A university robotics group needs a tiny autonomous racing quadcopter, so that students can test vision and control software in real races. It flies indoors in a dry hall at 15 to 30 °C, among people and through gates that it will sometimes hit. Students mend and alter the craft themselves, and want the first ones flying this term.

The group's software runs on a bare two-board smart camera, which must look forward. Its boards take M2 screws on a 25 x 30 mm rectangle. It draws 0.7 A at 5 V through a mini USB socket and sends commands over a serial line. During long bench sessions it runs under a 25 mm fan with holes on a 20 mm square.

The group charges 3.8 V lithium cells one at a time. The flight computer must take new software over USB with the cells in place. A safety pilot must be able to stop the motors by 2.4 GHz radio. The hall's overhead cameras find the craft by pale marks on its upper side.

The maker is a prototype workshop with machine tools, sheet-metal work, several kinds of 3D printing and small-batch moulding and casting, and with suppliers of circuit boards and catalogue parts.

| Need | Target or limit |
|---|---|
| Craft a year | 5 |
| Take-off mass | 80 g at most |
| Footprint, flexible aerials apart | 110 x 110 mm at most |
| Payload | camera with lens, cover and cooling, 17 g |
| Supply | 7.6 V nominal, 30 W in hover |
| Flight on one charge | 3 minutes |
| Full thrust | at least 2.5 times the weight |
| Bump against a gate | 2 m/s, then fly on |
| Blades | out of reach of a flat surface at the side |

## Design

**What 80 g and a hall full of gates ask**

At the mass limit each rotor holds 0.080 x 9.81 / 4 = 0.20 N in hover, and must reach 0.49 N for the thrust target. A bump at 2 m/s brings 0.5 x 0.080 x 2² = 0.16 J into the airframe. Three minutes at 30 W take 1.5 Wh. The camera is over a fifth of the craft, so everything else has to be light.

**Four guarded discs in 110 mm**

Open propellers with a bumper hoop would be lighter, but a gate's edge can get past a hoop. I put each propeller in a duct. The tips run more than 2 mm inside both ends of the duct, so a flat surface at the side can't touch them.

The propellers are 40 mm across. Ideal hover power at 0.20 N is 0.20^1.5 / √(2 x 1.2 x 0.00126) = 1.6 W each. Propellers of 45 mm would still fit the footprint, but would save only about 0.7 W in all, for larger and heavier ducts. With shafts on a 53 mm square, the craft measures 97.8 mm over the duct lips, and 8.2 mm stays free between neighbouring lips for posts, wires and a USB socket.

The bore is 41.6 mm, which leaves 0.8 mm round the tips, or 0.6 mm where a tape mark wraps the lip. The wall is 0.8 mm thick and flares into a lip. Four forked struts carry each motor seat.

**Two cells below the ducts**

Two separate 3.8 V cells in series suit the chargers. Each is 13.5 x 6.7 x 66 mm and holds 380 mAh, so the pair stores 0.38 x 7.6 = 2.9 Wh.

Side by side they would be 28 mm wide over their end caps and reach 8.5 mm under each duct's bore. Stacked, they reach only 1.4 mm under it, and cost 8.5 mm of height. I stack them.

They slide from the rear into two hoops with 0.4 mm of side play and 0.5 mm to swell. A sprung tongue presses on each with an estimated 2.5 N. At a friction of 0.2 on both faces that holds 1 N, about nine times a cell's weight. A hard knock needs more, and there one strap for both cells adds fewer parts to every battery change than two latches. It is a piece of 0.6 g that goes on from below: its arms hook round the rear hoop, and its bar backs both end caps. The cell plugs, above and below the bar, keep it in, so they come out first. Its arms reach 20.8 - (26.5 - 9.6) = 3.9 mm under the bores of the rear ducts, and each shades about 2% of one.

**A flight board that fits between the ducts**

The board has its holes on the usual 25.5 mm square. Set square to the craft, its corner holes would lie 19.4 mm from the rotor shafts, inside the propeller discs. Turned by 45 degrees, its corners point into the gaps between the ducts.

Its edges then face the ducts at 1.4 mm, so a USB socket at the edge of a catalogue board could not be reached. I lay out our own six-layer FR4 board, with a tab between the right-hand ducts. The socket hangs from it, clear of the cells, and is plugged from below. A clamp over its pins guards the data lines against static.

The board carries the autopilot, the inertial sensor, four motor bridges and the 5 V and 3.3 V supplies. Silicone grommets damp the rotor vibration that reaches the sensor. A rib on one duct lets the board in one way only.

**Carrying a camera over spinning blades**

The camera's screws lie 17.5 and 18.8 mm from the nearest shafts, so posts straight up from the frame would stand in the propellers. A flat carrier spans from the four board posts instead. Its legs seat on spigots that pass through the grommets, so the camera's weight stays off the flight board.

The carrier overhangs the blades by about 2 mm of height, and the screw heads are sunk flush into its underside. Nylon M2 screws clamp carrier, boards, spacers and cover in one stack. Carrier and cover also hold the lens holder between them, with no screws of its own.

The processor gets a 2.5 mm aluminium plate that shows through the cover's fan opening. At 3.5 W for three minutes the camera takes up 630 J. Even with no cooling, 17 g at about 1 J/gK would warm by 37 K on average; the chip itself will run hotter.

**Motors and propellers**

Geared brushed motors add wear and parts, so I drive the propellers directly with brushless 0803 motors of 15,000 rpm/V. These give 60 / (2π x 15,000) = 0.64 mN m an ampere. I estimate 1.0 mN m at 24,000 rpm for hover, against 1.6 rated. At 5 A the motor gives 3.2 mN m. A 73 g craft hovers on 0.179 N a rotor, so this should lift 3.2 x 0.179 = 0.57 N at about 44,000 rpm. A clip under the motor's base takes that thrust, and its two ball bearings take the side load.

The cells can give 0.38 x 60 = 23 A; the autopilot caps the total at 21 A. Diagonal pairs turn against each other, so two propellers of each hand are needed.

A propeller grips the 0.99 mm shaft in a 0.9 mm bore over about 2.5 mm. Each blade weighs about 0.09 g, centred 12 mm out, and pulls with 0.00009 x 0.012 x 4,600² = 23 N at full speed. With bending I estimate up to 18 MPa, against about 48 MPa for printed PA12.

**Making five a year**

No mould pays at this number. Frame, propellers, carrier, cover and strap are printed from PA12 powder, which needs no supports under ducts, hoops and tongues. It asks for blades of about 0.85 mm where a moulded one could be thinner, and for hollows that let the powder out. Holes that grip are drilled after printing. The cooling plate is cut by laser from 5052 sheet. Motors, camera electronics, lens, receiver and cells are bought.

**Wires, assembly and repairs**

Each motor's three leads run inward between two struts to a socket under the flight board. The camera gets 5 V by its USB socket, and a separate serial lead. The receiver sits on foam tape at the tail bridge, and its signal disarms the motors. Pulling either cell plug cuts all power.

Motors go in first, then the flight board, the propellers, and the carrier with its four screws. The camera stack follows, its screws pushed up through the ducts. Receiver and five pale tape marks come next, then cells, strap and cell plugs.

A pin under the shaft takes the push when a propeller is pressed on. A spare can go in with the camera in place: the carrier's corner covers about 45 degrees of the disc, and the gap between blades there is about 60.

**Against the brief**

- Five a year: met; nothing needs a mould.
- First flights this term: not shown; delivery times, above all of the flight board, are to be checked.
- Mass: to be confirmed on the scales, with fuses, the changes named below and the flight board's chips, none of which are drawn; without them it is 73 g, which leaves 7 g.
- Footprint: met, 98 mm wide and about 103 mm long with the loose end of a tape mark.
- Payload: met; the 17 g is in the 73 g.
- Supply: 7.6 V met. Hover power is to be tested: shafts and windings take about 14 W and the camera 3.5 W, which leaves 12 W for other losses.
- Three minutes: to be tested; at 30 W they use about half the charge.
- Thrust: to be tested, in bursts of a second; 0.57 N a rotor is 3.2 times the weight at 73 g, and 0.57 / 0.196 = 2.9 times at the mass limit.
- Bump at 2 m/s: to be tested on the airframe, nose first and tail first, and at risk. Friction alone would let a cell of 12 g slide 0.5 x 0.012 x 2² / 1 = 0.024 m toward the tail; the strap stops both within 0.6 mm, at the price of one more part in every battery change. If the tail gives by 2 mm, they pull on the rear hoop with up to 0.024 x 2² / 0.002 = 48 N, which may crack the 1 mm rails that carry it. The strap's hooks are only 0.9 mm deep, and I estimate that 0.5 N springs an arm out that far, so friction must keep them on under this pull. Nose first, the cells slide 4 to 6 mm until their end caps wedge in the rear hoop, and a duct that gives by over 0.8 mm meets its blades. Before release, rails and hooks must be strengthened, the cells stopped toward the nose and the ducts cushioned.
- Blades guarded at the side: met; the lips stand 2.4 mm outside the tips.
- Camera screws (M2 on 25 x 30 mm), USB with cells in (from below, 14 mm beside them) and pale marks (five on the upper rims): met.
- Radio stop: to be tested before release, also on a lost signal.
- Bench fan: to be tried in the first printed cover. The fan reaches 25 / 2 = 12.5 mm from its centre, so a hood at 12.0 mm would block it by 0.5 mm. The hood's upright face stands at 12.6 mm, which leaves only 0.1 mm on each side. Prints vary by more, so hood, rear hump and cheeks must move outward.

The slim struts have a price: I estimate that a motor rocks on them near 22,500 rpm, just below hover speed. Each propeller is therefore balanced to 5 mg mm, which leaves 0.03 N of shaking force in hover, and a chipped one is changed before the next flight. That doesn't move the resonance: the struts must be stiffened until it lies clear of hover speed, or no craft is released. Cell plugs rated at 9 A carry up to 21 A in bursts, and the motor plugs up to 5 A, also above their catalogue rating. Larger plugs are needed unless the makers allow this. The autopilot ends each burst after a second and holds 9 A until the cell plugs have cooled, a time to be found by test. Protection against a short is missed: after a crash, one could set a cell on fire. Each cell needs a fuse close to its plug that carries the bursts, since a blown one would drop the craft, and that blows on a short; a single one would miss a short across the other cell. Rating and weight are to be worked out. The temperatures of flight board and processor are to be measured on the first craft, in air at 30 °C.

The model that follows has none of the changes named above yet, nor the two fuses. No craft is released without them.

design.py (build123d, millimetres) builds the pieces and their assembly, and ends with product, the parts list, where each made piece names the folder of its shop programs. Its other words: bodies: what moves as one, the first standing still; joins: how the copies of a body hold; joints: a tree, each at 0 in the pose drawn; holds_by: the pair that keeps a setting, or hand, or load; followers: pushed along until they touch; cables: drawn only; order: each copy with the way it comes from, and how far; show: about six seconds of the product at work; limbs: a latch, tab or flap that bends as part of its piece; yearly: how many are made in a year; spec: the ratings, loads, sizes and flows of such a product; drives: what moves each axis; tools: tool points with their payload; balances: it walks, flies, swims or balances. Part 1 of 2:

FILE: design.py
"""Autonomous racing quadcopter of 73 g: a 75 mm ducted airframe that carries a smart camera. The nose points to -y, the left side to +x."""

import math

from build123d import *


# ---- Frame ----
MOTOR_PITCH = 53
ARM = math.hypot(MOTOR_PITCH, MOTOR_PITCH) / 2
DUCT_FOOT, DUCT_FLARE, RIM = 19.3, 24.6, 26.3
BORE_R, MOUTH_R, LIP_R = 20.8, 21.7, 22.4
DUCT_WALL, LIP_LAND = 0.8, 0.5
SEAT_R, SEAT_Z, SEAT_T = 5.4, 9.7, 1.6
SEAT_TOP = SEAT_Z + SEAT_T
SEAT_RELIEF_D, SEAT_HOLE_D = 3.2, 1.6
STRUT_W, BRANCH_W, FORK_R, FORK_ANGLE = 2.6, 1.7, 8.5, 13
SEAT_BLEND, DUCT_BLEND, CROTCH_R, STRUT_EDGE = 3, 2, 0.4, 0.5
# A strut sweeps up out of the seat's bowl and arches over into the duct: radius and height at the corners of its underside and of its back, and their rounding
STRUT_UNDER, STRUT_UNDER_R = [(6.4, SEAT_Z), (18.6, 17.7), (23, 20.4)], 6
STRUT_BACK, STRUT_BACK_R = [(6.5, SEAT_TOP), (17.4, 19.6), (23, 21.6)], 5.5
BRIDGE_AT, BRIDGE_R, BRIDGE_T, BRIDGE_FOOT, BRIDGE_ANGLE = 36, 20, 1.1, 20.3, 58
CELL_W, CELL_H, CELL_L = 13.5, 6.7, 66
CELL_PLAY, CELL_SWELL = 0.4, 0.5  # room beside and above a cell
CRADLE_FLOOR, CELL_GAP = 1.5, 1.8
CRADLE_BAR = CELL_GAP - CELL_SWELL  # the shelf and the roof of a hoop
CELL_Z = (CRADLE_FLOOR + CELL_H / 2, CRADLE_FLOOR + CELL_GAP + 1.5 * CELL_H)
DECK = CELL_Z[1] + CELL_H / 2 + CELL_SWELL
HOOP_Y, HOOP_L, HOOP_W = 9.5, 5, 16.2
HOOP_SOLE_W, HOOP_BOW = 7, 1.3
TUNNEL_R, TUNNEL_MOUTH = 1.2, 0.3
TONGUE_W, TONGUE_PRELOAD = 11, 0.7  # a sprung tongue presses on each cell; it is drawn unbent
# reach from the hoop, underside and top over the cell's top: root, crest and tip
TONGUE_ROWS = [(0, CELL_SWELL, CELL_GAP), (10, -TONGUE_PRELOAD, 0.3), (11.5, -0.2, 0.6)]
RIB_T, RIB_H = 1, 3
BOARD_HOLES = 25.5  # the standard square of micro flight boards
POST_AT = math.hypot(BOARD_HOLES, BOARD_HOLES) / 2
POST_D, POST_TOP = 4.5, 20.9
SPIGOT_D, SPIGOT_TOP, SPIGOT_IN = 2.6, 24.2, 0.5  # it passes the grommet, and the carrier's leg seats on it
POST_PILOT_D, POST_PILOT_L = 1, 5.8  # the hole is blind, so that no screw reaches a cell
BOARD_KEY_T, BOARD_KEY_AT, BOARD_KEY_PLAY = 1, 14, 0.5  # a rib on the front left duct lets the flight board in one way only

# ---- Motor 0803, a bought unit; heights count from the seat ----
MOTOR_CIRCLE, MOTOR_SCREW, MOTOR_THREAD_PITCH, MOTOR_SCREW_L = 6.6, 1.4, 0.3, 3  # the standard seat of 08 motors: three M1.4
FLANGE_T, LOBE_R, LOBE_BLEND, FLANGE_CORE_D = 1.5, 1.35, 1.5, 5.4
NECK_D, NECK_TOP = 5, 1.9
SHOULDER_D, STACK_Z, STACK_H = 4.6, 4, 3
TUBE_D, TUBE_TOP, TUBE_BORE = 3.8, 7.35, 1.05  # the two bearings in the tube are left undrawn
SHAFT_D, SHAFT_L, SHAFT_Z = 0.99, 15, -1.2  # the 1 mm shaft of 08 motors
CLIP_D, CLIP_T, END_PLAY = 2.4, 0.5, 0.1
TEETH, STATOR_D, STATOR_ROOT_D, TOOTH_W, SHOE_AT, SHOE_W = 9, 8, 4.8, 0.7, 3.5, 1.9
COIL_T, COIL_FROM, COIL_TO, WIRE_D = 0.5, 2.5, 3.4, 0.2
PAD_D, PAD_T, PAD_TAB_W, PAD_TAB_TO, PAD_AT, PAD_PITCH, PAD_HOLE_D = 7.4, 0.8, 5.2, 7.6, 6.4, 1.4, 0.5  # the solder joints lie outside the bell
BELL_D, YOKE_BORE, YOKE_Z, YOKE_H = 10.4, 9.6, 3.4, 5
MAGNETS, MAGNET_BORE, MAGNET_ANGLE, MAGNET_H = 12, 8.3, 24, 4
CAP_T, CAP_SPIGOT, CAP_HUB_D, CAP_EDGE = 0.7, 0.5, 2.8, 0.3
CAP_Z = YOKE_Z + YOKE_H
CAP_VENTS, CAP_VENT_D, CAP_VENT_AT = 6, 2, 3
LEAD_IN = 0.15

# ---- Propeller 40 mm; heights count from the bell ----
PROP_D, BLADES = 40, 4
HUB_D, HUB_H, HUB_SHOULDER, HUB_FLAT_D, HUB_WALL, HUB_GAP = 9.8, 9.8, 6.6, 4, 1, 0.3
HUB_RIB_T = 0.9  # a rib ties each blade's root to the boss
PROP_BOSS_D, PROP_BORE, PROP_BORE_L, PROP_MOUTH_D = 3, 1.05, 5.5, 1.6
PROP_GRIP_D, PROP_GRIP_Z = 0.9, 2  # only the shaft's end is gripped, so that it goes on and off by hand
PROP_UNBALANCE = 5  # mg mm at most about the bore: ISO 21940 G 6.3 for the rotor in hover
BLADE_CAMBER, BLADE_EDGE = 0.3, 0.3  # blades and edges are as thin as nylon powder prints
# radius, width in plan, sweep, height of the leading and of the trailing edge, thickness
BLADE_ROWS = [(3.5, 3.2, 0, 5.8, 2.2, 1.5), (6.5, 4.8, 0.2, 6.1, 1.9, 1.2), (10, 6.6, 0.3, 5.4, 1.6, 0.9), (14, 7.4, 0, 4.1, 1.3, 0.85), (17.5, 6.6, -0.5, 3.3, 1.4, 0.85), (20.5, 3.6, -1.2, 2.7, 1.7, 0.85)]
# place along the chord (1 the leading, -1 the trailing edge) and share of the thickness: a round nose, and a tail that stays full nearly to its edge, so that it prints
AEROFOIL = [(0.96, 0.55), (0.8, 0.9), (0.35, 1), (-0.2, 1), (-0.65, 0.97), (-0.85, 0.8)]

# ---- Flight board; its own axes lie along its edges ----
BOARD_W, BOARD_T, BOARD_EAR_R, BOARD_TURN = 29, 1, 3, 45
GROMMET_D, GROMMET_WAIST, GROMMET_LIP = 4.8, 3.5, 1  # an M2.5 damping grommet, stretched over the spigot
BOARD_Z = POST_TOP + GROMMET_LIP
BOARD_SCREW, BOARD_SCREW_L = 1.2, 6
SOCKET_OUT, SOCKET_ALONG, SOCKET_PITCH, SOCKET_PIN_D, SOCKET_PIN_Y = 12.8, 4.7, 1.25, 0.5, -0.45
SOCKET_W, SOCKET_D, SOCKET_H, PLUG_OUT, PLUG_GRIP = 5.5, 3.2, 4.2, 1.5, 0.02  # Molex PicoBlade, three pins
# middle and turn of the motor sockets: rear right, front right, front left, rear left
SOCKETS = [(-SOCKET_ALONG, SOCKET_OUT, 0), (-SOCKET_OUT, SOCKET_ALONG, 90), (SOCKET_ALONG, -SOCKET_OUT, 180), (SOCKET_OUT, -SOCKET_ALONG, 270)]
MICRO_USB_W, MICRO_USB_D, MICRO_USB_H = 7.5, 2.5, 5  # USB micro-B, upright
MICRO_USB_OUT, TAB_TURN = 24.7, 135  # it hangs from a tab between the right ducts, away from the cells, and is plugged from below
TAB_ROWS = [(13, 7.2), (18, 4.8), (23, 3.3), (29.4, 3.3)]  # reach from the board's middle and half width
WIRE_PAD_OUT, WIRE_PAD_PITCH = 13.1, 1.5
BATTERY_PADS = [(12.7, 8.2), (8.2, 12.7)]  # plus, minus
CAMERA_PADS = [(5.2 - k * WIRE_PAD_PITCH, WIRE_PAD_OUT) for k in range(4)]  # 3.3 V as the serial port's level, ground, transmit, receive
RECEIVER_PADS = [(WIRE_PAD_OUT, 5.2 - k * WIRE_PAD_PITCH) for k in range(3)]  # 5 V, ground, signal
CAMERA_SUPPLY_PADS = [(WIRE_PAD_OUT, RECEIVER_PADS[-1][1] - k * WIRE_PAD_PITCH) for k in (1, 2)]  # ground, 5 V
SPARE_PAD = (-8.2, -WIRE_PAD_OUT)

# ---- Smart camera ----
CAMERA_Y, SCREWS_X, SCREWS_Y = -1, 25, 30
CAMERA_SCREW, CAMERA_THREAD_PITCH, CAMERA_HOLE_D, NUT_AF, NUT_H = 2, 0.4, 2.3, 4, 1.6
CAMERA_HEAD_D, CAMERA_HEAD_H = 3.8, 1.2  # countersunk, ISO 2009: flush over the propellers
CARRIER_Z, CARRIER_T, CARRIER_EDGE_R = 26.6, 2, 2.7
CARRIER_BOSS_D, CARRIER_BOSS_H = 4.5, 1.5
LEG_D, LEG_BORE, LEG_FLOOR, LEG_HOLE_D, LEG_PLAY = 4.9, 2.8, 1, 1.5, 0.3
LEG_H = CARRIER_Z - SPIGOT_TOP + SPIGOT_IN  # seated, it squeezes the grommet by 0.2
CARRIER_WINDOW_W, CARRIER_WINDOW_L, CARRIER_WINDOW_PITCH = 9.5, 22, 12
GUIDE_T, GUIDE_H, GUIDE_LIP_T, GUIDE_LIP_AT, GUIDE_PLAY = 1, 2, 0.9, 3.8, 0.1  # the pocket of the lens holder
JAW_T, JAW_AT, JAW_LIP_H = 1, 3.5, 1.1  # two ribs of the shell hold the lens holder down in its pocket
NAIL_ROOM_W, NAIL_ROOM_H = 13, 1  # under the memory card's tail
CAMERA_BOARD_T, CAMERA_BOARD_R, NOTCH_W = 0.8, 2.1, 13.4
SPACER_D, SPACER_L = 4.4, 5
POWER_Z = CARRIER_Z + CARRIER_T + CARRIER_BOSS_H
POWER_TOP = POWER_Z + CAMERA_BOARD_T
PROCESSOR_Z = POWER_TOP + SPACER_L
PROCESSOR_TOP = PROCESSOR_Z + CAMERA_BOARD_T
HEADER_X, HEADER_Y, HEADER_PINS, HEADER_PITCH, HEADER_HOLE_D, HEADER_PIN_W, HEADER_STRIP_H = 13, -1.4, 10, 2, 0.8, 0.5, 1.5
CHIP_W, CHIP_H, CHIP_Y = 14, 1.2, -0.8
# middle, width, length and height of the parts on the camera's boards: memory and crystal; power chip, its coils and a capacitor
PROCESSOR_PARTS = [((0, 12), 13, 7.5, 1), ((9.5, -8), 2, 2.5, 0.7)]
POWER_PARTS = [((0, -1), 6, 6, 0.9), *(((x, y), 2.5, 2, 1.2) for x in (-6, 6) for y in (-3, 1)), ((-8, 5.5), 3.2, 1.6, 1.3)]
LAMP_AT, LAMP_W, LAMP_H = (10.6, 7), 1.6, 1.8
SINK_T, SINK_R = 2.5, 1  # a flat plate on the processor, level with the shell's roof
FLEX_SOCKET_Y, FLEX_SOCKET_W, FLEX_SOCKET_L, FLEX_SOCKET_H = -7.8, 16, 5.6, 2  # 24 ways at 0.5 mm
FLEX_W, FLEX_T = 12.5, 0.3
MINI_USB_AT, MINI_USB_W, MINI_USB_L, MINI_USB_H = (-4, 13.3), 7.7, 9.2, 3.9  # USB mini-B
USB_WALL, SUPPLY_PLUG_IN, SUPPLY_PLUG_OUT = 0.3, 6, 5  # a bare mini-B plug with a sleeve over its solder cups feeds the camera
SERIAL_AT, SERIAL_W, SERIAL_L, SERIAL_H, SERIAL_PITCH, SERIAL_PLUG_OUT = (6, 14.8), 6, 4.3, 2.9, 1, 2.5  # JST SH, four pins
CARD_MOUTH_Y, CARD_SOCKET_W, CARD_SOCKET_L, CARD_SOCKET_H = 18, 13.8, 14.5, 1.4
CARD_IN, CARD_PUSH = 11.8, 1  # a push-push socket: pushed in so much further, the card springs out
CARD_W, CARD_L, CARD_T, CARD_RIDGE_L, CARD_RIDGE_H = 11, 15, 0.8, 1.2, 0.2  # microSD
SHELL_Z, SHELL_H, SHELL_R, SHELL_WALL, SHELL_ROOF, SHELL_EDGE = 34, 6.3, 3.3, 1, 1.2, 0.9
DRAFT = 1  # the shell's walls, humps and pegs lean in
NOSE_W, NOSE_ROOT_W, NOSE_OUT, NOSE_R, NOSE_BLEND = 13, 17, 2.2, 1.5, 3
FAN_OPENING_D, PEG_SQUARE, PEG_D, PEG_H, PEG_ROOT_R = 22, 20, 2.5, 4.2, 0.6  # seat and pegs for a 25 mm fan
# The hood over the lens sweeps up from the roof, upright toward the fan seat: height, length, width and corner radius
HOOD_FACE, HOOD_ROWS = -12.6, [(0, 6.6, 16.6, 2.6), (0.4, 5.6, 14.8, 2), (1.2, 4.6, 13, 1.4), (3.2, 3, 9.8, 0.9)]
# face toward the fan seat, length and width at the foot, length and width at the top, height
REAR_HUMP = (12.6, 4.6, 16, 1.6, 10, 3.5)
FRONT_HOLLOW, REAR_HOLLOW = (-13.8, 3.4, 13.4, 1, 8, 3.1), (13.8, 2.2, 13.4, 1, 10, 2)
CHEEK_X, CHEEK_L, CHEEK_H, CHEEK_TOP_W = 12.6, 21, 1.3, 1
VENTS, VENT_PITCH, VENT_W, VENT_DEPTH = 4, 4.7, 2.2, 2.1
FLANK_WINDOW_L, FLANK_WINDOW_H = 20.4, 2
REAR_WINDOW_W, REAR_WINDOW_H = 18, 1.4
LENS_Z, LENS_FRONT, LENS_D, LENS_HEAD_L, LENS_GLASS_D = 33.6, -27, 9.4, 2.2, 4.4
LENS_THREAD, LENS_PITCH, LENS_L = 7, 0.35, 9  # M7 x 0.35 lens mount
HOLDER_BACK, HOLDER_W, HOLDER_BLOCK_L, HOLDER_RING_D, HOLDER_L = -15.5, 10, 3, 9.2, 8.2
SENSOR_ROOM_W, SENSOR_ROOM_L, SENSOR_BOARD_T = 7.6, 2, 0.8
NOTCH_Y = HOLDER_BACK + SENSOR_BOARD_T - CAMERA_Y  # both boards back the sensor against a knock on the lens

# ---- Cells, receiver, tape ----
CELL_FRONT = (-38.8, -36.5)
CELL_EDGE, CELL_CAP_L, CELL_CAP_W, CELL_WRAP_L, CELL_WRAP_IN = 1.4, 12, 14.2, 2, 0.12
CELL_TAB_D, CELL_TAB_L = 0.8, 2
CELL_PLUG_W, CELL_PLUG_H, CELL_PLUG_IN, CELL_PLUG_OUT, CELL_PLUG_PITCH = 5.8, 3.2, 3, 9, 2  # two pins at 2 mm
CELL_NOSE_W, CELL_NOSE_H, CELL_NOSE_KEY = 4.8, 2.4, 0.9  # two bevelled corners key the plug
STRAP_T, STRAP_HOOK, STRAP_PLAY = 1.5, 0.9, 0.3  # it stops both cells toward the tail, and the cell plugs keep it in
RECEIVER_W, RECEIVER_H, RECEIVER_T, RECEIVER_R, RECEIVER_TOP = 13, 10, 1, 0.8, 31
RECEIVER_Z = RECEIVER_TOP - RECEIVER_H
SHIELD_W, SHIELD_H, SHIELD_T, SHIELD_AT = 8, 4.6, 1.5, 2.9  # the radio's can
FOAM_T = 5  # a pad of foam tape sticks the can to the rear bridge
RECEIVER_Y = BRIDGE_AT + FOAM_T + SHIELD_T  # the board's front face
# across and up from the board's foot, width, height and thickness of the parts on its front: controller, crystal, two filters, and a row of lands at the edge
RECEIVER_PARTS = [((-4, 7.6), 3, 3, 0.8), ((0, 8), 2, 2.6, 0.7), ((3.4, 8.8), 1.4, 0.8, 0.5), ((3.4, 7.4), 1.4, 0.8, 0.5), *(((5.4, 2.6 + 1.3 * k), 1.5, 0.7, 0.2) for k in range(6))]
AERIAL_X, AERIAL_Z, AERIAL_SOCKET_D, AERIAL_SOCKET_H = 3.5, 8.6, 2, 1.2  # U.FL
RECEIVER_SOCKET_L, RECEIVER_SOCKET_W, RECEIVER_SOCKET_T, RECEIVER_SOCKET_AT = 4.4, 5.8, 3.4, 3.9  # three pins at 1.25 mm, entered from the side
RECEIVER_PLUG_IN, RECEIVER_PLUG_OUT, RECEIVER_PLUG_W, RECEIVER_PLUG_T, RECEIVER_PLUG_PITCH = 3, 4.4, 4.6, 2.4, 1.25
PLUG_EAR_L, PLUG_KEY_W, PLUG_KEY_T, PLUG_CAVITY, PLUG_LANCE_L = 1.2, 0.8, 0.3, 0.9, 1.6
TAPE_T, TAPE_BOW = 0.2, 60  # thickness, and the angle of wall within which a patch lies
# Each patch is pressed over a rim down to a torn edge (along the rim, height over it), and its free part is crumpled (rows of outward, along, height)
FRONT_TAPE_EDGE = [(-5, 1), (-4.6, -0.8), (-2.8, -1.8), (-1.4, -3.2), (1, -3.8), (3.2, -3), (4.4, -1.4), (5.4, -0.6), (5.5, 1)]
FRONT_TAPE_ROWS = [[(32.6, -4, 0.4), (31.8, -1.8, -0.5), (31.6, 0.4, -0.1), (31, 2.6, -0.7), (30.6, 4.8, 0.4)], [(34.2, -4.6, 0.6), (33.6, -2.2, -0.1), (33.4, 0.4, 0.5), (33.2, 3, -0.2), (33.4, 5.4, 0.5)],
                   [(36, -4.6, 0.1), (35.6, -2.2, 0.1), (35.4, 0.4, 0.1), (35.6, 2.8, 0.1), (36.1, 5.1, 0.1)]]
LEFT_TAPE_EDGE = [(-4.8, 1), (-4.4, -1.4), (-3.2, -3.2), (-0.6, -2.6), (2.4, -1.8), (4, -1), (5.4, -0.6), (5.5, 1)]
LEFT_TAPE_ROWS = [[(29.6, -5, 0.3), (28.8, -3.2, 0.4), (28.4, -1.4, -0.5), (28, 0.2, -0.2), (27.8, 1.6, -0.8)], [(31.6, -5.4, 0.3), (31.2, -3.2, 0.6), (31, -1.2, -0.3), (31, 0.8, 0.3), (31, 2.8, -0.4)],
                  [(33.8, -5.6, 0.3), (33.4, -2.8, 0.2), (33.2, -0.6, 0.6), (33.4, 1.8, -0.1), (33.8, 4.2, 0.4)], [(36, -4.4, 0.1), (35.6, -2, 0.1), (35.4, 0.4, 0.1), (35.6, 2.8, 0.1), (36.1, 5.1, 0.1)]]
RIGHT_TAPE_EDGE = [(-4.8, 1), (-4.6, -2.6), (-2.4, -3), (-0.2, -2), (3, -2.8), (6.4, -3.8), (7.8, -2), (8.2, 1)]
RIGHT_TAPE_ROWS = [[(21.6, -4.4, 0.1), (22, -1.4, 0.1), (22, 1.8, 0.1), (21.5, 4.8, 0.1), (20.7, 7.8, 0.1)], [(24.4, -4.2, -0.3), (24.6, -1.2, 0.8), (24.8, 2, 0), (24.4, 5, 1), (24, 8.4, 0.8)],
                   [(27.4, -4, -0.9), (27.6, -1, -0.2), (27.8, 2.2, 0.4), (28, 5.4, -0.3), (28, 8.8, 0.4)], [(31, -3.6, 0.2), (30.8, -0.8, 0.3), (31, 2.2, 0.2), (31.4, 5.2, 0.3), (32.2, 8.4, 0.2)]]
RIM_TAPE_EDGE = [(-7.4, 1), (-7.2, -1.4), (-4.8, -2.6), (-4, -5.8), (-1.6, -6.5), (2.6, -6.4), (4.4, -5.6), (4.7, -3.2), (5.7, -2.2), (5.9, 1)]
RIM_TAPE_ROWS = [[(21, -6.8, 0.1), (21.6, -4.4, 0.1), (22, -2, 0.1), (22.1, 0.4, 0.1), (21.9, 2.8, 0.1), (21.5, 5.2, 0.1)],
                 [(22.5, -7, -0.3), (23, -4.6, 0), (23.4, -2.2, -0.5), (23.5, 0.2, 0), (23.4, 2.8, -0.4), (23, 5.4, -0.3)],
                 [(23.8, -7.2, -1.9), (24.8, -5, -1.2), (24.8, -2.6, -2.4), (25.4, -0.2, -1.3), (24.8, 2.2, -2.2), (24.4, 4.6, -2)],
                 [(25.6, -7.8, -2.8), (26.2, -5.4, -3.7), (27, -3, -3.4), (27, -0.6, -3.8), (27.4, 1.8, -3.2), (27, 4.2, -4.2)]]
FLAG_TAPE_EDGE = [(-3.8, 1), (-3.8, -2), (-3, -4.6), (-0.8, -5.2), (2.8, -5), (3.4, -2.6), (3.4, 1)]
FLAG_TAPE_ROWS = [[(21.8, -3.4, 0.1), (22, -1.2, 0.1), (22, 1, 0.1), (21.9, 3, 0.1)], [(24.4, -2.8, -1.2), (24.2, -0.8, -0.2), (24, 1.4, -0.7), (23.8, 3.4, 0)], [(28.2, -0.8, -1.6), (27.2, 0.6, -0.8), (26.6, 2.4, 0.2), (25.6, 3.8, 0.6)],
                  [(29.2, 0.4, 1.6), (28.8, 1.8, 1.6), (27.8, 2.8, 2.2), (27.2, 4.2, 2.4)], [(29.5, 1.4, 4.6), (29.2, 2.2, 5.1), (28.8, 3, 5.2), (28.4, 3.8, 4.8)]]

UP = (Align.CENTER, Align.CENTER, Align.MIN)
DOWN = (Align.CENTER, Align.CENTER, Align.MAX)
FROM_X = (Align.MIN, Align.CENTER)
MOTOR_ANGLES = (135, 225, 315, 45)  # rear right, front right, front left, rear left
MOTORS = [Rot(0, 0, a) * Pos(ARM, 0, SEAT_TOP) for a in MOTOR_ANGLES]
CAMERA_SCREWS = [(x * SCREWS_X / 2, y * SCREWS_Y / 2) for x, y in ((-1, -1), (1, -1), (-1, 1), (1, 1))]
HEADER_SPOTS = [(side * HEADER_X, HEADER_Y + (k - (HEADER_PINS - 1) / 2) * HEADER_PITCH) for side in (1, -1) for k in range(HEADER_PINS)]


def polar(radius, angle):
    return radius * math.cos(math.radians(angle)), radius * math.sin(math.radians(angle))


def turned(*outline):
    """A solid of revolution about z from (radius, height) corners."""
    with BuildPart() as solid:
        with BuildSketch(Plane.XZ) as section:
            Polygon(*outline, align=None)
        revolve(section.sketch, Axis.Z)
    return solid.part


def ring(outer, inner, height):
    with BuildPart() as solid:
        with BuildSketch() as section:
            Circle(outer / 2)
            Circle(inner / 2, mode=Mode.SUBTRACT)
        extrude(section.sketch, height)
    return solid.part


# ---- Frame ----


def duct_section():
    """The wall of a duct: a straight throat under a bell mouth with a flared lip."""
    foot_r = BORE_R + DUCT_WALL
    with BuildSketch() as section:
        with BuildLine():
            Polyline((BORE_R, DUCT_FLARE), (BORE_R, DUCT_FOOT), (foot_r, DUCT_FOOT), (foot_r, DUCT_FLARE), (LIP_R, RIM - LIP_LAND), (LIP_R, RIM), (MOUTH_R, RIM))
            TangentArc((BORE_R, DUCT_FLARE), (MOUTH_R, RIM), tangent=(0, 1))
        make_face()
    return section.sketch


def bridge_section():
    """The wall of a bridge, from the middle of its bow."""
    with BuildSketch() as section, Locations((BRIDGE_R, BRIDGE_FOOT)):
        Rectangle(BRIDGE_T, RIM - BRIDGE_FOOT, align=Align.MIN)
    return section.sketch


def bow(section, angle):
    """A section swept about z, as far to one side of +x as to the other."""
    with BuildPart() as wall:
        with BuildSketch(Plane.XZ.rotated((0, 0, -angle / 2))) as start:
            add(section)
        revolve(start.sketch, Axis.Z, angle)
    return wall.part


def strut_plan():
    """A seat and four struts, each of which parts into two curved branches; they flare into a ring in the duct's wall."""
    ring_r = BORE_R + DUCT_WALL / 4
    with BuildSketch() as strut:
        Rectangle(FORK_R, STRUT_W, align=FROM_X)
        for side in (1, -1):
            with BuildLine(mode=Mode.PRIVATE) as branch:
                TangentArc((FORK_R, side * (STRUT_W - BRANCH_W) / 2), polar(BORE_R + DUCT_WALL, side * FORK_ANGLE), tangent=(1, 0))
            SlotArc(branch.wire(), BRANCH_W)
        fillet(strut.vertices().filter_by(lambda v: abs(v.Y) < 0.01 and v.X > FORK_R + BRANCH_W), CROTCH_R)
    with BuildSketch() as plan:
        Circle(LIP_R + BRANCH_W)
        Circle(ring_r, mode=Mode.SUBTRACT)
        with PolarLocations(0, 4, 45):
            add(strut.sketch)
        Circle(SEAT_R)
        for radius, blend in ((SEAT_R, SEAT_BLEND), (ring_r, DUCT_BLEND)):
            fillet(plan.vertices().filter_by(lambda v: abs(math.hypot(v.X, v.Y) - radius) < 0.01), blend)
    return plan.sketch


def motor_seat():
    """The seat of one motor on its four forked struts; +x points away from the middle of the frame."""
    with BuildPart() as seat:
        with BuildSketch(Plane.XZ) as bowl:
            with BuildLine():
                under = FilletPolyline((0, SEAT_Z), *STRUT_UNDER, radius=STRUT_UNDER_R)
                back = FilletPolyline((0, SEAT_TOP), *STRUT_BACK, radius=STRUT_BACK_R)
                Line(under @ 0, back @ 0)
                Line(under @ 1, back @ 1)
            make_face()
        revolve(bowl.sketch, Axis.Z)
        extrude(strut_plan(), RIM, mode=Mode.INTERSECT)
        flanks = seat.faces().filter_by(lambda f: abs(f.normal_at().Z) < 0.001)
        fillet(flanks.edges().filter_by(lambda e: abs((e % 0.5).Z) < 0.99 and math.hypot((e @ 0.5).X, (e @ 0.5).Y) < LIP_R), STRUT_EDGE)
        Cylinder(BORE_R + DUCT_WALL - 0.1, RIM, align=UP, mode=Mode.INTERSECT)
        with Locations((0, 0, SEAT_TOP)):
            Hole(SEAT_RELIEF_D / 2, SEAT_T)
            with PolarLocations(MOTOR_CIRCLE / 2, 3):
                Hole(SEAT_HOLE_D / 2, SEAT_T)
    return seat.part


def rib_strips():
    """Middle, length and turn of the ribs: one through each board post, and two rails over the cradle."""
    rail_x = (HOOP_W - RIB_T) / 2
    return [(polar(POST_AT, a), HOOP_W, a + 90) for a in (0, 90, 180, 270)] + [((x, 0), 2 * POST_AT, 90) for x in (rail_x, -rail_x)]


def cradle_hoop():
    """One hoop of the cell cradle: a bowed sole, and two openings with a lead-in toward +y."""
    half = HOOP_L / 2
    with BuildPart() as hoop:
        with BuildSketch(Plane.XZ) as outline:
            top = DECK + CRADLE_BAR
            Polygon((HOOP_SOLE_W / 2, 0), (HOOP_W / 2, HOOP_BOW), (HOOP_W / 2, top), (-HOOP_W / 2, top), (-HOOP_W / 2, HOOP_BOW), (-HOOP_SOLE_W / 2, 0), align=None)
            fillet(outline.vertices().group_by(Axis.Y)[1], 2.4)
            fillet(outline.vertices().group_by(Axis.Y)[0], 12)
        extrude(amount=half, both=True)
        for z in CELL_Z:
            for y, ease in ((-half, 0), (half - 1, 0), (half, TUNNEL_MOUTH)):
                with BuildSketch(Plane.XZ.offset(-y)), Locations((0, z + (CELL_SWELL - ease) / 2)):
                    RectangleRounded(CELL_W + CELL_PLAY + 2 * ease, CELL_H + CELL_SWELL + ease, TUNNEL_R)
            loft(ruled=True, mode=Mode.SUBTRACT)
    return hoop.part


def tongue_places():
    """The roots of the two tongues, each on the top of its cell with +y along its reach: the rear hoop's shelf, and the front hoop's roof."""
    root = HOOP_Y - HOOP_L / 2
    return [Pos(0, root, CELL_Z[0] + CELL_H / 2) * Rot(0, 0, 180), Pos(0, -root, CELL_Z[1] + CELL_H / 2)]


def cradle_tongue():
    """A leaf spring whose rounded crest presses on the pouch."""
    rows = [(-1, *TONGUE_ROWS[0][1:]), *TONGUE_ROWS]
    with BuildPart() as tongue:
        with BuildSketch(Plane.YZ) as section:
            Polygon(*((y, low) for y, low, _ in rows), *((y, high) for y, _, high in reversed(rows)), align=None)
            fillet(section.vertices().sort_by(Axis.Y)[0], 1.5)
        extrude(section.sketch, TONGUE_W / 2, both=True)
    return tongue.part


def board_post():
    """A shoulder for the grommet, and a spigot through it."""
    r, spigot = POST_D / 2, SPIGOT_D / 2
    return turned((0, DECK), (r, DECK), (r, POST_TOP), (spigot, POST_TOP), (spigot, SPIGOT_TOP - LEAD_IN), (spigot - LEAD_IN, SPIGOT_TOP), (0, SPIGOT_TOP))


def make_frame():
    middle_r = BORE_R + DUCT_WALL / 2
    with BuildPart() as gussets:
        with BuildSketch(Plane.XY.offset(DECK)):
            for middle, length, turn in rib_strips():
                with Locations(middle):
                    Rectangle(length, RIB_T, turn)
        extrude(amount=DUCT_FLARE - DECK)
        with PolarLocations(ARM, 4, 45):
            Cylinder(LIP_R + 0.3, RIM, align=UP, mode=Mode.INTERSECT)
    with BuildPart() as frame:
        # Four bridges tie the ducts outside, and ribs with gussets inside
        with PolarLocations(BRIDGE_AT + BRIDGE_R, 4):
            add(bow(bridge_section(), BRIDGE_ANGLE), rotation=(0, 0, 180))
        with BuildSketch(Plane.XY.offset(DECK)):
            for middle, length, turn in rib_strips():
                with Locations(middle):
                    Rectangle(length, RIB_T, turn)
        extrude(amount=RIB_H)
        add(gussets.part)
        with BuildSketch(Plane.XY.offset(DUCT_FOOT).rotated((0, 0, MOTOR_ANGLES[2]))), Locations((BOARD_KEY_AT, 0)):
            Rectangle(ARM - BOARD_KEY_AT - BORE_R, BOARD_KEY_T, align=FROM_X)
        extrude(amount=DUCT_FLARE - DUCT_FOOT)
        # Cell cradle and board posts
        with Locations((0, HOOP_Y), (0, -HOOP_Y)):
            add(cradle_hoop())
        with Locations(tongue_places()):
            add(cradle_tongue())
        with PolarLocations(POST_AT, 4):
            add(board_post())
        with Locations((0, 0, SPIGOT_TOP)), PolarLocations(POST_AT, 4):
            Hole(POST_PILOT_D / 2, POST_PILOT_L)
        # Ducts, with their air passages cleared, and the motor seats
        with PolarLocations(ARM, 4, 45):
            add(turned((0, DECK), (BORE_R, DECK), (BORE_R, DUCT_FOOT), (middle_r, DUCT_FOOT), (middle_r, DUCT_FLARE), ((MOUTH_R + LIP_R) / 2, RIM), (0, RIM)), mode=Mode.SUBTRACT)
            add(bow(duct_section(), 360))
            add(motor_seat())
    return frame.part


# ---- Motor ----


def base_outline():
    """Three lobes round the neck."""
    with BuildSketch() as outline:
        Circle(FLANGE_CORE_D / 2)
        with PolarLocations(MOTOR_CIRCLE / 4, 3):
            SlotCenterToCenter(MOTOR_CIRCLE / 2, 2 * LOBE_R)
        fillet(outline.vertices().filter_by(lambda v: math.hypot(v.X, v.Y) < FLANGE_CORE_D / 2 + 0.1 and abs(v.Y) > 0.01), LOBE_BLEND)
    return outline.sketch


def make_motor_base():
    with BuildPart() as base:
        extrude(base_outline(), FLANGE_T)
        add(turned((0, FLANGE_T), (NECK_D / 2, FLANGE_T), (NECK_D / 2, NECK_TOP), (SHOULDER_D / 2, NECK_TOP), (SHOULDER_D / 2, STACK_Z), (TUBE_D / 2, STACK_Z), (TUBE_D / 2, TUBE_TOP), (0, TUBE_TOP)))
        Hole(TUBE_BORE / 2)
        with Locations((0, 0, FLANGE_T)), PolarLocations(MOTOR_CIRCLE / 2, 3):
            Hole(MOTOR_SCREW / 2, FLANGE_T)
    return base.part


def make_winding():
    """The stator's stack with a coil round each tooth, their crossovers, and three ends that run out over the lead pad."""
    pad_top = NECK_TOP + PAD_T
    with BuildPart() as coil:
        with BuildSketch(Plane.YZ.offset(COIL_FROM)), Locations((0, STACK_Z + STACK_H / 2)):
            RectangleRounded(TOOTH_W + 2 * COIL_T, STACK_H + 2 * COIL_T, COIL_T)
        extrude(amount=COIL_TO - COIL_FROM)
    with BuildPart() as winding:
        with BuildSketch(Plane.XY.offset(STACK_Z)):
            Circle(STATOR_ROOT_D / 2)
            with PolarLocations(0, TEETH):
                Rectangle(STATOR_D / 2, TOOTH_W, align=FROM_X)
            with PolarLocations(SHOE_AT, TEETH):
                Rectangle(STATOR_D / 2 - SHOE_AT, SHOE_W, align=FROM_X)
            Circle(STATOR_D / 2, mode=Mode.INTERSECT)
            Circle(TUBE_D / 2, mode=Mode.SUBTRACT)
        extrude(amount=STACK_H)
        with PolarLocations(0, TEETH):
            add(coil.part)
        with Locations((0, 0, pad_top + WIRE_D / 2)):
            add(ring(2 * COIL_TO - 0.4, 2 * COIL_FROM + 0.1, STACK_Z - COIL_T - pad_top))
        with Locations([(-PAD_AT, k * PAD_PITCH, pad_top) for k in (-1, 0, 1)]):
            Box(PAD_AT - COIL_FROM - 0.1, 2 * WIRE_D, WIRE_D, align=(Align.MIN, Align.CENTER, Align.MIN))
    return winding.part


def make_lead_pad():
    with BuildPart() as pad:
        with BuildSketch() as outline:
            Circle(PAD_D / 2)
            RectangleRounded(PAD_TAB_TO, PAD_TAB_W, 0.8, align=(Align.MAX, Align.CENTER))
            Circle(SHOULDER_D / 2, mode=Mode.SUBTRACT)
            with Locations([(-PAD_AT, k * PAD_PITCH) for k in (-1, 0, 1)]):
                Circle(PAD_HOLE_D / 2, mode=Mode.SUBTRACT)
        extrude(amount=PAD_T)
    return pad.part


def make_yoke():
    """The bell's steel ring with its twelve magnets."""
    with BuildPart() as yoke:
        with BuildSketch(Plane.XY.offset(YOKE_H - CAP_SPIGOT)):
            with PolarLocations(0, MAGNETS):
                Polygon((0, 0), polar(BELL_D, -MAGNET_ANGLE / 2), polar(BELL_D, MAGNET_ANGLE / 2), align=None)
            Circle(YOKE_BORE / 2, mode=Mode.INTERSECT)
            Circle(MAGNET_BORE / 2, mode=Mode.SUBTRACT)
        extrude(amount=-MAGNET_H)
        add(ring(BELL_D, YOKE_BORE, YOKE_H))
    return yoke.part


def make_bell_cap():
    """z = 0 is the shoulder that meets the yoke."""
    spigot_r, hub_z = YOKE_BORE / 2, TUBE_TOP - CAP_Z
    with BuildPart() as cap:
        add(turned((SHAFT_D / 2, hub_z), (CAP_HUB_D / 2, hub_z), (CAP_HUB_D / 2 + 0.3, -CAP_SPIGOT), (spigot_r, -CAP_SPIGOT), (spigot_r, 0),
                   (BELL_D / 2, 0), (BELL_D / 2, CAP_T - CAP_EDGE), (BELL_D / 2 - CAP_EDGE, CAP_T), (SHAFT_D / 2, CAP_T)))
        with Locations((0, 0, CAP_T)), PolarLocations(CAP_VENT_AT, CAP_VENTS):
            Hole(CAP_VENT_D / 2)
    return cap.part


def make_shaft():
    """z = 0 is the underside of the motor base, where a clip takes the thrust."""
    with BuildPart() as shaft:
        with Locations((0, 0, SHAFT_Z)):
            Cylinder(SHAFT_D / 2, SHAFT_L, align=UP)
        chamfer(shaft.edges().filter_by(GeomType.CIRCLE), LEAD_IN)
        with Locations((0, 0, -END_PLAY)):
            Cylinder(CLIP_D / 2, CLIP_T, align=DOWN)
    return shaft.part


def cross_screw(d, length, head_d, head_h, point):
    """A cross-recessed pan-head screw; z = 0 lies under its head."""
    with BuildPart() as screw:
        add(turned((0, -length), (d / 2 - point / 2, -length), (d / 2, point - length), (d / 2, 0), (head_d / 2, 0), (head_d / 2, head_h), (0, head_h)))
        fillet(screw.edges().sort_by(Axis.Z)[-1], head_h * 0.4)
        with BuildSketch(Plane.XY.offset(head_h)) as recess:
            Rectangle(d, d / 4)
            Rectangle(d / 4, d)
        extrude(recess.sketch, -0.7 * head_h, mode=Mode.SUBTRACT)
    return screw.part


def make_motor_screw():
    return cross_screw(MOTOR_SCREW, MOTOR_SCREW_L, 2.5, 0.8, 0.15)


# ---- Propeller ----


def blade_line(row, share):
    """The point of a blade section's mean line at share: -1 the trailing edge, 1 the leading edge."""
    _, width, sweep, lead, trail, _ = row
    return Vector(sweep + share * width / 2, (lead + trail) / 2 + share * (lead - trail) / 2 + BLADE_CAMBER * (1 - share**2))


def propeller(clockwise):
    r, guide_r, grip_r, mouth_r = HUB_D / 2, PROP_BORE / 2, PROP_GRIP_D / 2, PROP_MOUTH_D / 2
    with BuildPart() as blade:
        for row in BLADE_ROWS:
            radius, width, _, lead, trail, thickness = row
            upright = Vector(0, math.hypot(width, lead - trail) / width / 2)
            stations = [(1, 0), *((share, part * thickness) for share, part in AEROFOIL), (-1, BLADE_EDGE)]
            with BuildSketch(Plane.YZ.offset(radius)):
                with BuildLine():
                    back, face = (Spline(*(blade_line(row, share) + upright * side * t for share, t in stations)) for side in (1, -1))
                    Line(back @ 1, face @ 1)
                make_face()
        loft()
        Cylinder(PROP_D / 2, HUB_H, align=UP, mode=Mode.INTERSECT)
        if clockwise:
            mirror(about=Plane.XZ, mode=Mode.REPLACE)
    with BuildPart() as prop:
        with BuildSketch(Plane.XZ) as spinner:
            with BuildLine():
                Polyline((HUB_FLAT_D / 2, HUB_H), (0, HUB_H), (0, HUB_GAP), (r, HUB_GAP), (r, HUB_SHOULDER))
                RadiusArc((r, HUB_SHOULDER), (HUB_FLAT_D / 2, HUB_H), -r)
            make_face()
        revolve(spinner.sketch, Axis.Z)
        with PolarLocations(0, BLADES):
            add(blade.part)
        add(hub_hollow(), mode=Mode.SUBTRACT)
        Cylinder(PROP_BOSS_D / 2, HUB_H - HUB_WALL / 2, align=UP)
        with PolarLocations(0, BLADES):
            add(hub_rib())
        add(turned((0, 0), (mouth_r, 0), (guide_r, mouth_r - guide_r), (guide_r, PROP_GRIP_Z), (grip_r, PROP_GRIP_Z + guide_r - grip_r), (grip_r, PROP_BORE_L), (0, PROP_BORE_L)), mode=Mode.SUBTRACT)
    return prop.part


def hub_hollow():
    """The room in the spinner"""
    inner = HUB_D / 2 - HUB_WALL
    return turned((0, 0), (inner, 0), (inner, HUB_SHOULDER - 0.2), (inner - 1.2, HUB_H - HUB_WALL - 0.9), (0, HUB_H - HUB_WALL - 0.9))


def hub_rib():
    """From the boss into the spinner's wall and dome"""
    reach, foot, top = (HUB_D - HUB_WALL) / 2, 2 * HUB_GAP, HUB_H - HUB_WALL - 0.6
    with BuildPart() as rib:
        with BuildSketch(Plane.XY.offset(foot)), Locations((PROP_BOSS_D / 3, 0)):
            Rectangle(reach, HUB_RIB_T, align=FROM_X)
        extrude(amount=HUB_H)
        add(turned((0, 0), (reach, 0), (reach, HUB_SHOULDER - 0.2), (reach - 1.5, top), (0, top)), mode=Mode.INTERSECT)
    return rib.part


def make_clockwise_propeller():
    return propeller(True)


def make_anticlockwise_propeller():
    return propeller(False)


# ---- Flight board ----


def socket_pins(socket):
    """Where the three pins of a motor socket pass the board."""
    x, y, turn = socket
    return [(Pos(x, y) * Rot(0, 0, turn) * Pos(k * SOCKET_PITCH, SOCKET_PIN_Y)).position for k in (-1, 0, 1)]


def usb_tab():
    """It runs out along +x, and keeps clear of the ducts on both sides."""
    with BuildSketch() as tab:
        Polygon(*((x, -y) for x, y in TAB_ROWS), *reversed(TAB_ROWS), align=None)
        fillet(tab.vertices().group_by(Axis.X)[-1], 1.5)
    return tab.sketch


def make_flight_board():
    with BuildPart() as board:
        with BuildSketch() as outline:
            Rectangle(BOARD_W, BOARD_W)
            with GridLocations(BOARD_HOLES, BOARD_HOLES, 2, 2):
                Circle(BOARD_EAR_R)
            with Locations(Rot(0, 0, TAB_TURN)):
                add(usb_tab())
            fillet(outline.vertices().filter_by(lambda v: abs(max(abs(v.X), abs(v.Y)) - BOARD_W / 2) < 0.01), 1)
            with Locations((0, BOARD_KEY_PLAY - BOARD_KEY_AT)):
                RectangleRounded(BOARD_KEY_T + 2 * BOARD_KEY_PLAY, BOARD_EAR_R, 0.6, align=(Align.CENTER, Align.MAX), mode=Mode.SUBTRACT)
            with GridLocations(BOARD_HOLES, BOARD_HOLES, 2, 2):
                Circle(GROMMET_WAIST / 2, mode=Mode.SUBTRACT)
            with Locations([pin for socket in SOCKETS for pin in socket_pins(socket)]):
                Circle(SOCKET_PIN_D / 2, mode=Mode.SUBTRACT)
        extrude(amount=BOARD_T)
    return board.part


def make_grommet():
    r, waist, bore, top = GROMMET_D / 2, GROMMET_WAIST / 2, SPIGOT_D / 2, 2 * GROMMET_LIP + BOARD_T
    with BuildPart() as grommet:
        add(turned((bore, 0), (r - 0.4, 0), (r, 0.4), (r, GROMMET_LIP), (waist, GROMMET_LIP), (waist, top - GROMMET_LIP), (r, top - GROMMET_LIP), (r, top - 0.4), (r - 0.4, top), (bore, top)))
    return grommet.part


def make_board_screw():
    return cross_screw(BOARD_SCREW, BOARD_SCREW_L, 2.3, 1, 0.95)


def make_motor_socket():
    """It hangs under the board, whose underside is z = 0."""
    with BuildPart() as socket:
        Box(SOCKET_W, SOCKET_D, SOCKET_H, align=DOWN)
        with Locations((0, 0, -SOCKET_H)):
            Box(SOCKET_W - 1.2, SOCKET_D - 0.9, SOCKET_H - 1.2, align=UP, mode=Mode.SUBTRACT)
            with Locations((0, SOCKET_D / 2)):
                Box(1, 1, 2, align=UP, mode=Mode.SUBTRACT)
        with Locations(socket_pins((0, 0, 0))):
            Cylinder(SOCKET_PIN_D / 2 - 0.05, BOARD_T + 0.4, align=UP)
    return socket.part


def make_motor_plug():
    with BuildPart() as plug:
        with Locations((0, 0, -SOCKET_H)):
            Box(SOCKET_W - 1.2, SOCKET_D - 0.9 + PLUG_GRIP, SOCKET_H - 1.2, align=UP)
            Box(SOCKET_W - 0.4, SOCKET_D - 0.4, PLUG_OUT, align=DOWN)
            with Locations((0, SOCKET_D / 2 - 0.4)):
                Box(0.9, 0.5, 1.8, align=UP)
    return plug.part


def usb_section(width, depth, inset=0):
    """Two bevelled corners key the plug."""
    with BuildSketch() as section:
        Rectangle(width, depth)
        chamfer(section.vertices().group_by(Axis.Y)[0], depth / 4)
        if inset:
            offset(amount=-inset, kind=Kind.INTERSECTION)
    return section.sketch


def usb_shell(width, depth, length):
    """A USB socket's shell and tongue, open toward +z."""
    with BuildPart() as shell:
        extrude(usb_section(width, depth), length)
        with BuildSketch(Plane.XY.offset(length)) as mouth:
            add(usb_section(width, depth, USB_WALL))
            Rectangle(width - 2.6, depth / 4, mode=Mode.SUBTRACT)
        extrude(mouth.sketch, -0.7 * length, mode=Mode.SUBTRACT)
    return shell.part


def make_micro_usb_socket():
    return usb_shell(MICRO_USB_W, MICRO_USB_D, MICRO_USB_H)


# ---- Smart camera ----


def countersink():
    """The seat of a camera screw's head."""
    r = CAMERA_HEAD_D / 2 + 0.1
    return turned((0, 0), (r, 0), (r, CAMERA_HEAD_H - r + CAMERA_SCREW / 2), (CAMERA_SCREW / 2, CAMERA_HEAD_H), (0, CAMERA_HEAD_H))

def holder_guides():
    """Two corners that take the front of the lens holder's block; the camera's boards back it."""
    side, front = HOLDER_W / 2 + GUIDE_PLAY, HOLDER_BACK - HOLDER_BLOCK_L - GUIDE_PLAY
    with BuildPart() as guides:
        with BuildSketch():
            Polygon((side, HOLDER_BACK), (side, front), (GUIDE_LIP_AT, front), (GUIDE_LIP_AT, front - GUIDE_LIP_T), (side + GUIDE_T, front - GUIDE_LIP_T), (side + GUIDE_T, HOLDER_BACK), align=None)
            mirror(about=Plane.YZ)
        extrude(amount=GUIDE_H, dir=(0, 0, 1))
        chamfer(guides.edges().group_by(Axis.Z)[-1], 0.3)
    return guides.part


def make_carrier():
    """z = 0 is the plate's underside; x and y are those of the frame."""
    posts = [polar(POST_AT, a) for a in (0, 90, 180, 270)]
    screws = [(x, y + CAMERA_Y) for x, y in CAMERA_SCREWS]
    corners = sorted(posts + screws, key=lambda p: math.atan2(p[1], p[0]))
    seat_r = (SPIGOT_D + LEG_PLAY) / 2
    with BuildPart() as carrier:
        with BuildSketch() as plate:
            Polygon(*corners, align=None)
            offset(amount=CARRIER_EDGE_R)
            with Locations((0, CAMERA_Y)), GridLocations(CARRIER_WINDOW_PITCH, 0, 2, 1):
                RectangleRounded(CARRIER_WINDOW_W, CARRIER_WINDOW_L, 2, mode=Mode.SUBTRACT)
        extrude(amount=CARRIER_T)
        chamfer(carrier.faces().sort_by(Axis.Z)[-1].outer_wire().edges(), 0.3)
        with Locations((0, 0, CARRIER_T)):
            with Locations(screws):
                Cylinder(CARRIER_BOSS_D / 2, CARRIER_BOSS_H, align=UP)
            add(holder_guides())
            with Locations((0, CAMERA_Y + CARD_MOUTH_Y)):
                Box(NAIL_ROOM_W, CARD_L, NAIL_ROOM_H, align=(Align.CENTER, Align.MIN, Align.MAX), mode=Mode.SUBTRACT)
        # Hollow legs seat on the posts' spigots and sink the screw heads
        with Locations(posts):
            Cylinder(LEG_D / 2, LEG_H, align=DOWN)
            with Locations((0, 0, CARRIER_T)):
                Cylinder(LEG_BORE / 2, CARRIER_T + LEG_H - SPIGOT_IN - LEG_FLOOR, align=DOWN, mode=Mode.SUBTRACT)
            add(turned((0, -LEG_H), (seat_r + LEAD_IN, -LEG_H), (seat_r, LEAD_IN - LEG_H), (seat_r, SPIGOT_IN - LEG_H), (0, SPIGOT_IN - LEG_H)), mode=Mode.SUBTRACT)
            Hole(LEG_HOLE_D / 2)
        with Locations(screws):
            Hole(CAMERA_HOLE_D / 2)
            add(countersink(), mode=Mode.SUBTRACT)
    return carrier.part


def camera_board(parts):
    """One of the bought camera's two boards, with a notch for the lens holder; only its larger parts are drawn"""
    with BuildPart() as board:
        with BuildSketch() as outline:
            RectangleRounded(SCREWS_X + 2 * CAMERA_BOARD_R, SCREWS_Y + 2 * CAMERA_BOARD_R, CAMERA_BOARD_R)
            with Locations((0, NOTCH_Y)):
                RectangleRounded(NOTCH_W, NOTCH_W, 1, align=(Align.CENTER, Align.MAX), mode=Mode.SUBTRACT)
            with Locations(CAMERA_SCREWS):
                Circle(CAMERA_HOLE_D / 2, mode=Mode.SUBTRACT)
            with Locations(HEADER_SPOTS):
                Circle(HEADER_HOLE_D / 2, mode=Mode.SUBTRACT)
        extrude(outline.sketch, CAMERA_BOARD_T)
        for middle, *sizes in parts:
            with Locations((*middle, CAMERA_BOARD_T)):
                Box(*sizes, align=UP)
    return board.part


def make_power_board():
    return camera_board(POWER_PARTS)


def make_processor_board():
    return camera_board(PROCESSOR_PARTS)


def make_camera_lamp():
    with BuildPart() as lamp:
        Box(LAMP_W, 2 * LAMP_W, LAMP_H, align=UP)
        fillet(lamp.faces().sort_by(Axis.Z)[-1].edges(), 0.5)
    return lamp.part


def make_spacer():
    with BuildPart() as spacer:
        add(ring(SPACER_D, CAMERA_HOLE_D, SPACER_L))
    return spacer.part


def make_header_strip():
    with BuildPart() as strip:
        Box(HEADER_PITCH, HEADER_PINS * HEADER_PITCH, HEADER_STRIP_H)
        with GridLocations(0, HEADER_PITCH, 1, HEADER_PINS):
            Box(HEADER_PIN_W, HEADER_PIN_W, HEADER_STRIP_H, mode=Mode.SUBTRACT)
    return strip.part


def make_header_pin():
    with BuildPart() as pin:
        Box(HEADER_PIN_W, HEADER_PIN_W, SPACER_L + 2 * CAMERA_BOARD_T + 1)
    return pin.part


def make_processor():
    with BuildPart() as chip:
        Box(CHIP_W, CHIP_W, CHIP_H, align=UP)
    return chip.part


def make_heat_sink():
    with BuildPart() as sink:
        with BuildSketch():
            RectangleRounded(CHIP_W, CHIP_W, SINK_R)
        extrude(amount=SINK_T)
    return sink.part


def slotted_box(width, length, height, slot_w, slot_l, slot_h):
    """A socket that stands on z = 0, with its mouth toward +y."""
    with BuildPart() as socket:
        Box(width, length, height, align=UP)
        with Locations((0, length / 2, height / 2)):
            Box(slot_w, slot_l, slot_h, align=(Align.CENTER, Align.MAX, Align.CENTER), mode=Mode.SUBTRACT)
    return socket.part


def make_flex_socket():
    return slotted_box(FLEX_SOCKET_W, FLEX_SOCKET_L, FLEX_SOCKET_H, FLEX_W + 0.1, FLEX_SOCKET_L / 2, FLEX_T - PLUG_GRIP)


def make_card_socket():
    return slotted_box(CARD_SOCKET_W, CARD_SOCKET_L, CARD_SOCKET_H, CARD_W, CARD_IN + CARD_PUSH, CARD_T - PLUG_GRIP)


def make_serial_socket():
    return slotted_box(SERIAL_W, SERIAL_L, SERIAL_H, SERIAL_W - 1, SERIAL_L - 1.3, SERIAL_H - 0.9)


def make_serial_plug():
    """y = 0 is the socket's mouth."""
    with BuildPart() as plug:
        Box(SERIAL_W - 1, SERIAL_L - 1.3, SERIAL_H - 0.9 + PLUG_GRIP, align=(Align.CENTER, Align.MAX, Align.CENTER))
        Box(SERIAL_W, SERIAL_PLUG_OUT, SERIAL_H - 0.3, align=(Align.CENTER, Align.MIN, Align.CENTER))
    return plug.part


def make_memory_card():
    with BuildPart() as card:
        with BuildSketch():
            RectangleRounded(CARD_W, CARD_L, 0.8, align=(Align.CENTER, Align.MIN))
        extrude(amount=CARD_T / 2, both=True)
        # The ridge for a fingernail
        with Locations((0, CARD_L, -CARD_T / 2)):
            Box(CARD_W - 1.6, CARD_RIDGE_L, CARD_RIDGE_H, align=(Align.CENTER, Align.MAX, Align.MAX))
    return card.part


def make_mini_usb_socket():
    return usb_shell(MINI_USB_W, MINI_USB_H, MINI_USB_L)


def make_supply_plug():
    """z = 0 is the mouth of the camera's USB socket."""
    with BuildPart() as plug:
        with BuildSketch() as nose:
            add(usb_section(MINI_USB_W, MINI_USB_H, USB_WALL - PLUG_GRIP / 2))
            add(usb_section(MINI_USB_W, MINI_USB_H, 2 * USB_WALL), mode=Mode.SUBTRACT)
        extrude(nose.sketch, -SUPPLY_PLUG_IN)
        chamfer(plug.faces().sort_by(Axis.Z)[0].outer_wire().edges(), LEAD_IN)
        extrude(usb_section(MINI_USB_W, MINI_USB_H), SUPPLY_PLUG_OUT)
        chamfer(plug.faces().sort_by(Axis.Z)[-1].edges(), 0.5)
    return plug.part


def lean(height):
    """How far a face of that height leans in."""
    return height * math.tan(math.radians(DRAFT))


def shell_block(inset, height):
    """The shell's body with its nose; inset by the wall, it is the room inside."""
    front, radius = -SCREWS_Y / 2 - SHELL_R + inset, SHELL_R - inset
    with BuildPart() as block:
        for z in (0, height):
            with BuildSketch(Plane.XY.offset(z)) as plan:
                RectangleRounded(SCREWS_X + 2 * (radius - lean(z)), SCREWS_Y + 2 * (radius - lean(z)), radius - lean(z))
                root, tip, y = NOSE_ROOT_W / 2 - 0.4 * (inset + lean(z)), NOSE_W / 2 - 0.4 * (inset + lean(z)), front + lean(z)
                Polygon((-root, 0), (-root, y), (-tip, y - NOSE_OUT), (tip, y - NOSE_OUT), (root, y), (root, 0), align=None)
                fillet(plan.vertices().filter_by(lambda v: abs(abs(v.X) - root) < 0.01 and abs(v.Y - y) < 0.01), NOSE_BLEND + inset)
                fillet(plan.vertices().group_by(Axis.Y)[0], NOSE_R - inset)
        loft(ruled=True)
    return block.part


def hump(sizes, foot_z, edge=0):
    """A wedge before or behind the fan seat, upright toward the seat."""
    face, foot_l, foot_w, top_l, top_w, height = sizes
    with BuildPart() as wedge:
        for z, length, width in ((0, foot_l, foot_w), (height, top_l, top_w)):
            with BuildSketch(Plane.XY.offset(foot_z + z)), Locations((0, face + math.copysign(lean(z) + length / 2, face))):
                Rectangle(width, length)
        loft(ruled=True)
        if edge:
            fillet(wedge.faces().sort_by(Axis.Z)[-1].edges(), edge)
    return wedge.part


def lens_hood():
    with BuildPart() as hood:
        for z, length, width, radius in HOOD_ROWS:
            with BuildSketch(Plane.XY.offset(SHELL_H + z)), Locations((0, HOOD_FACE - lean(z))):
                RectangleRounded(width, length, radius, align=(Align.CENTER, Align.MAX))
        loft()
        fillet(hood.faces().sort_by(Axis.Z)[-1].edges(), 0.5)
        extrude(hood.faces().sort_by(Axis.Z)[0], SHELL_EDGE)
    return hood.part


def shell_windows():
    """Openings in the lower edge: both flanks, the lens, and the sockets at the rear."""
    with BuildPart() as windows:
        with BuildSketch(Plane.YZ) as flank, Locations((HEADER_Y, 0)):
            RectangleRounded(FLANK_WINDOW_L, 2 * FLANK_WINDOW_H, 1)
        extrude(flank.sketch, SCREWS_X, both=True)
        with BuildSketch(Plane.XZ) as arch, Locations((0, LENS_Z - SHELL_Z)):
            Circle(HOLDER_RING_D / 2 + 0.2)
        extrude(arch.sketch, SCREWS_Y)
        with BuildSketch(Plane.XZ) as rear:
            RectangleRounded(REAR_WINDOW_W, 2 * REAR_WINDOW_H, 0.6)
        extrude(rear.sketch, -SCREWS_Y)
    return windows.part


def shell_room():
    """The room inside the shell and its two humps."""
    with BuildPart() as room:
        add(shell_block(SHELL_WALL, SHELL_H - SHELL_ROOF))
        add([hump(sizes, SHELL_H - SHELL_ROOF) for sizes in (FRONT_HOLLOW, REAR_HOLLOW)])
    return room.part


def shell_jaws():
    """Two ribs that bear on the lens holder's block, and reach down in front of it."""
    top, back = LENS_Z + HOLDER_W / 2 - SHELL_Z, HOLDER_BACK - CAMERA_Y
    front, nose, roof = back - HOLDER_BLOCK_L - GUIDE_PLAY, -SCREWS_Y / 2 - SHELL_R - NOSE_OUT, SHELL_H + HOOD_ROWS[-1][0]
    with BuildPart() as jaws:
        with BuildSketch(Plane.XY.offset(top - JAW_LIP_H)), Locations((0, nose)), GridLocations(2 * JAW_AT, 0, 2, 1):
            Rectangle(JAW_T, back - nose, align=(Align.CENTER, Align.MIN))
        extrude(amount=roof)
        with BuildSketch(Plane.YZ) as notch:
            Polygon((front - 0.3, top - JAW_LIP_H), (0, top - JAW_LIP_H), (0, top), (front, top), (front, top - JAW_LIP_H + 0.4), align=None)
        extrude(notch.sketch, HOLDER_W, both=True, mode=Mode.SUBTRACT)
        add(shell_room(), mode=Mode.INTERSECT)
    return jaws.part
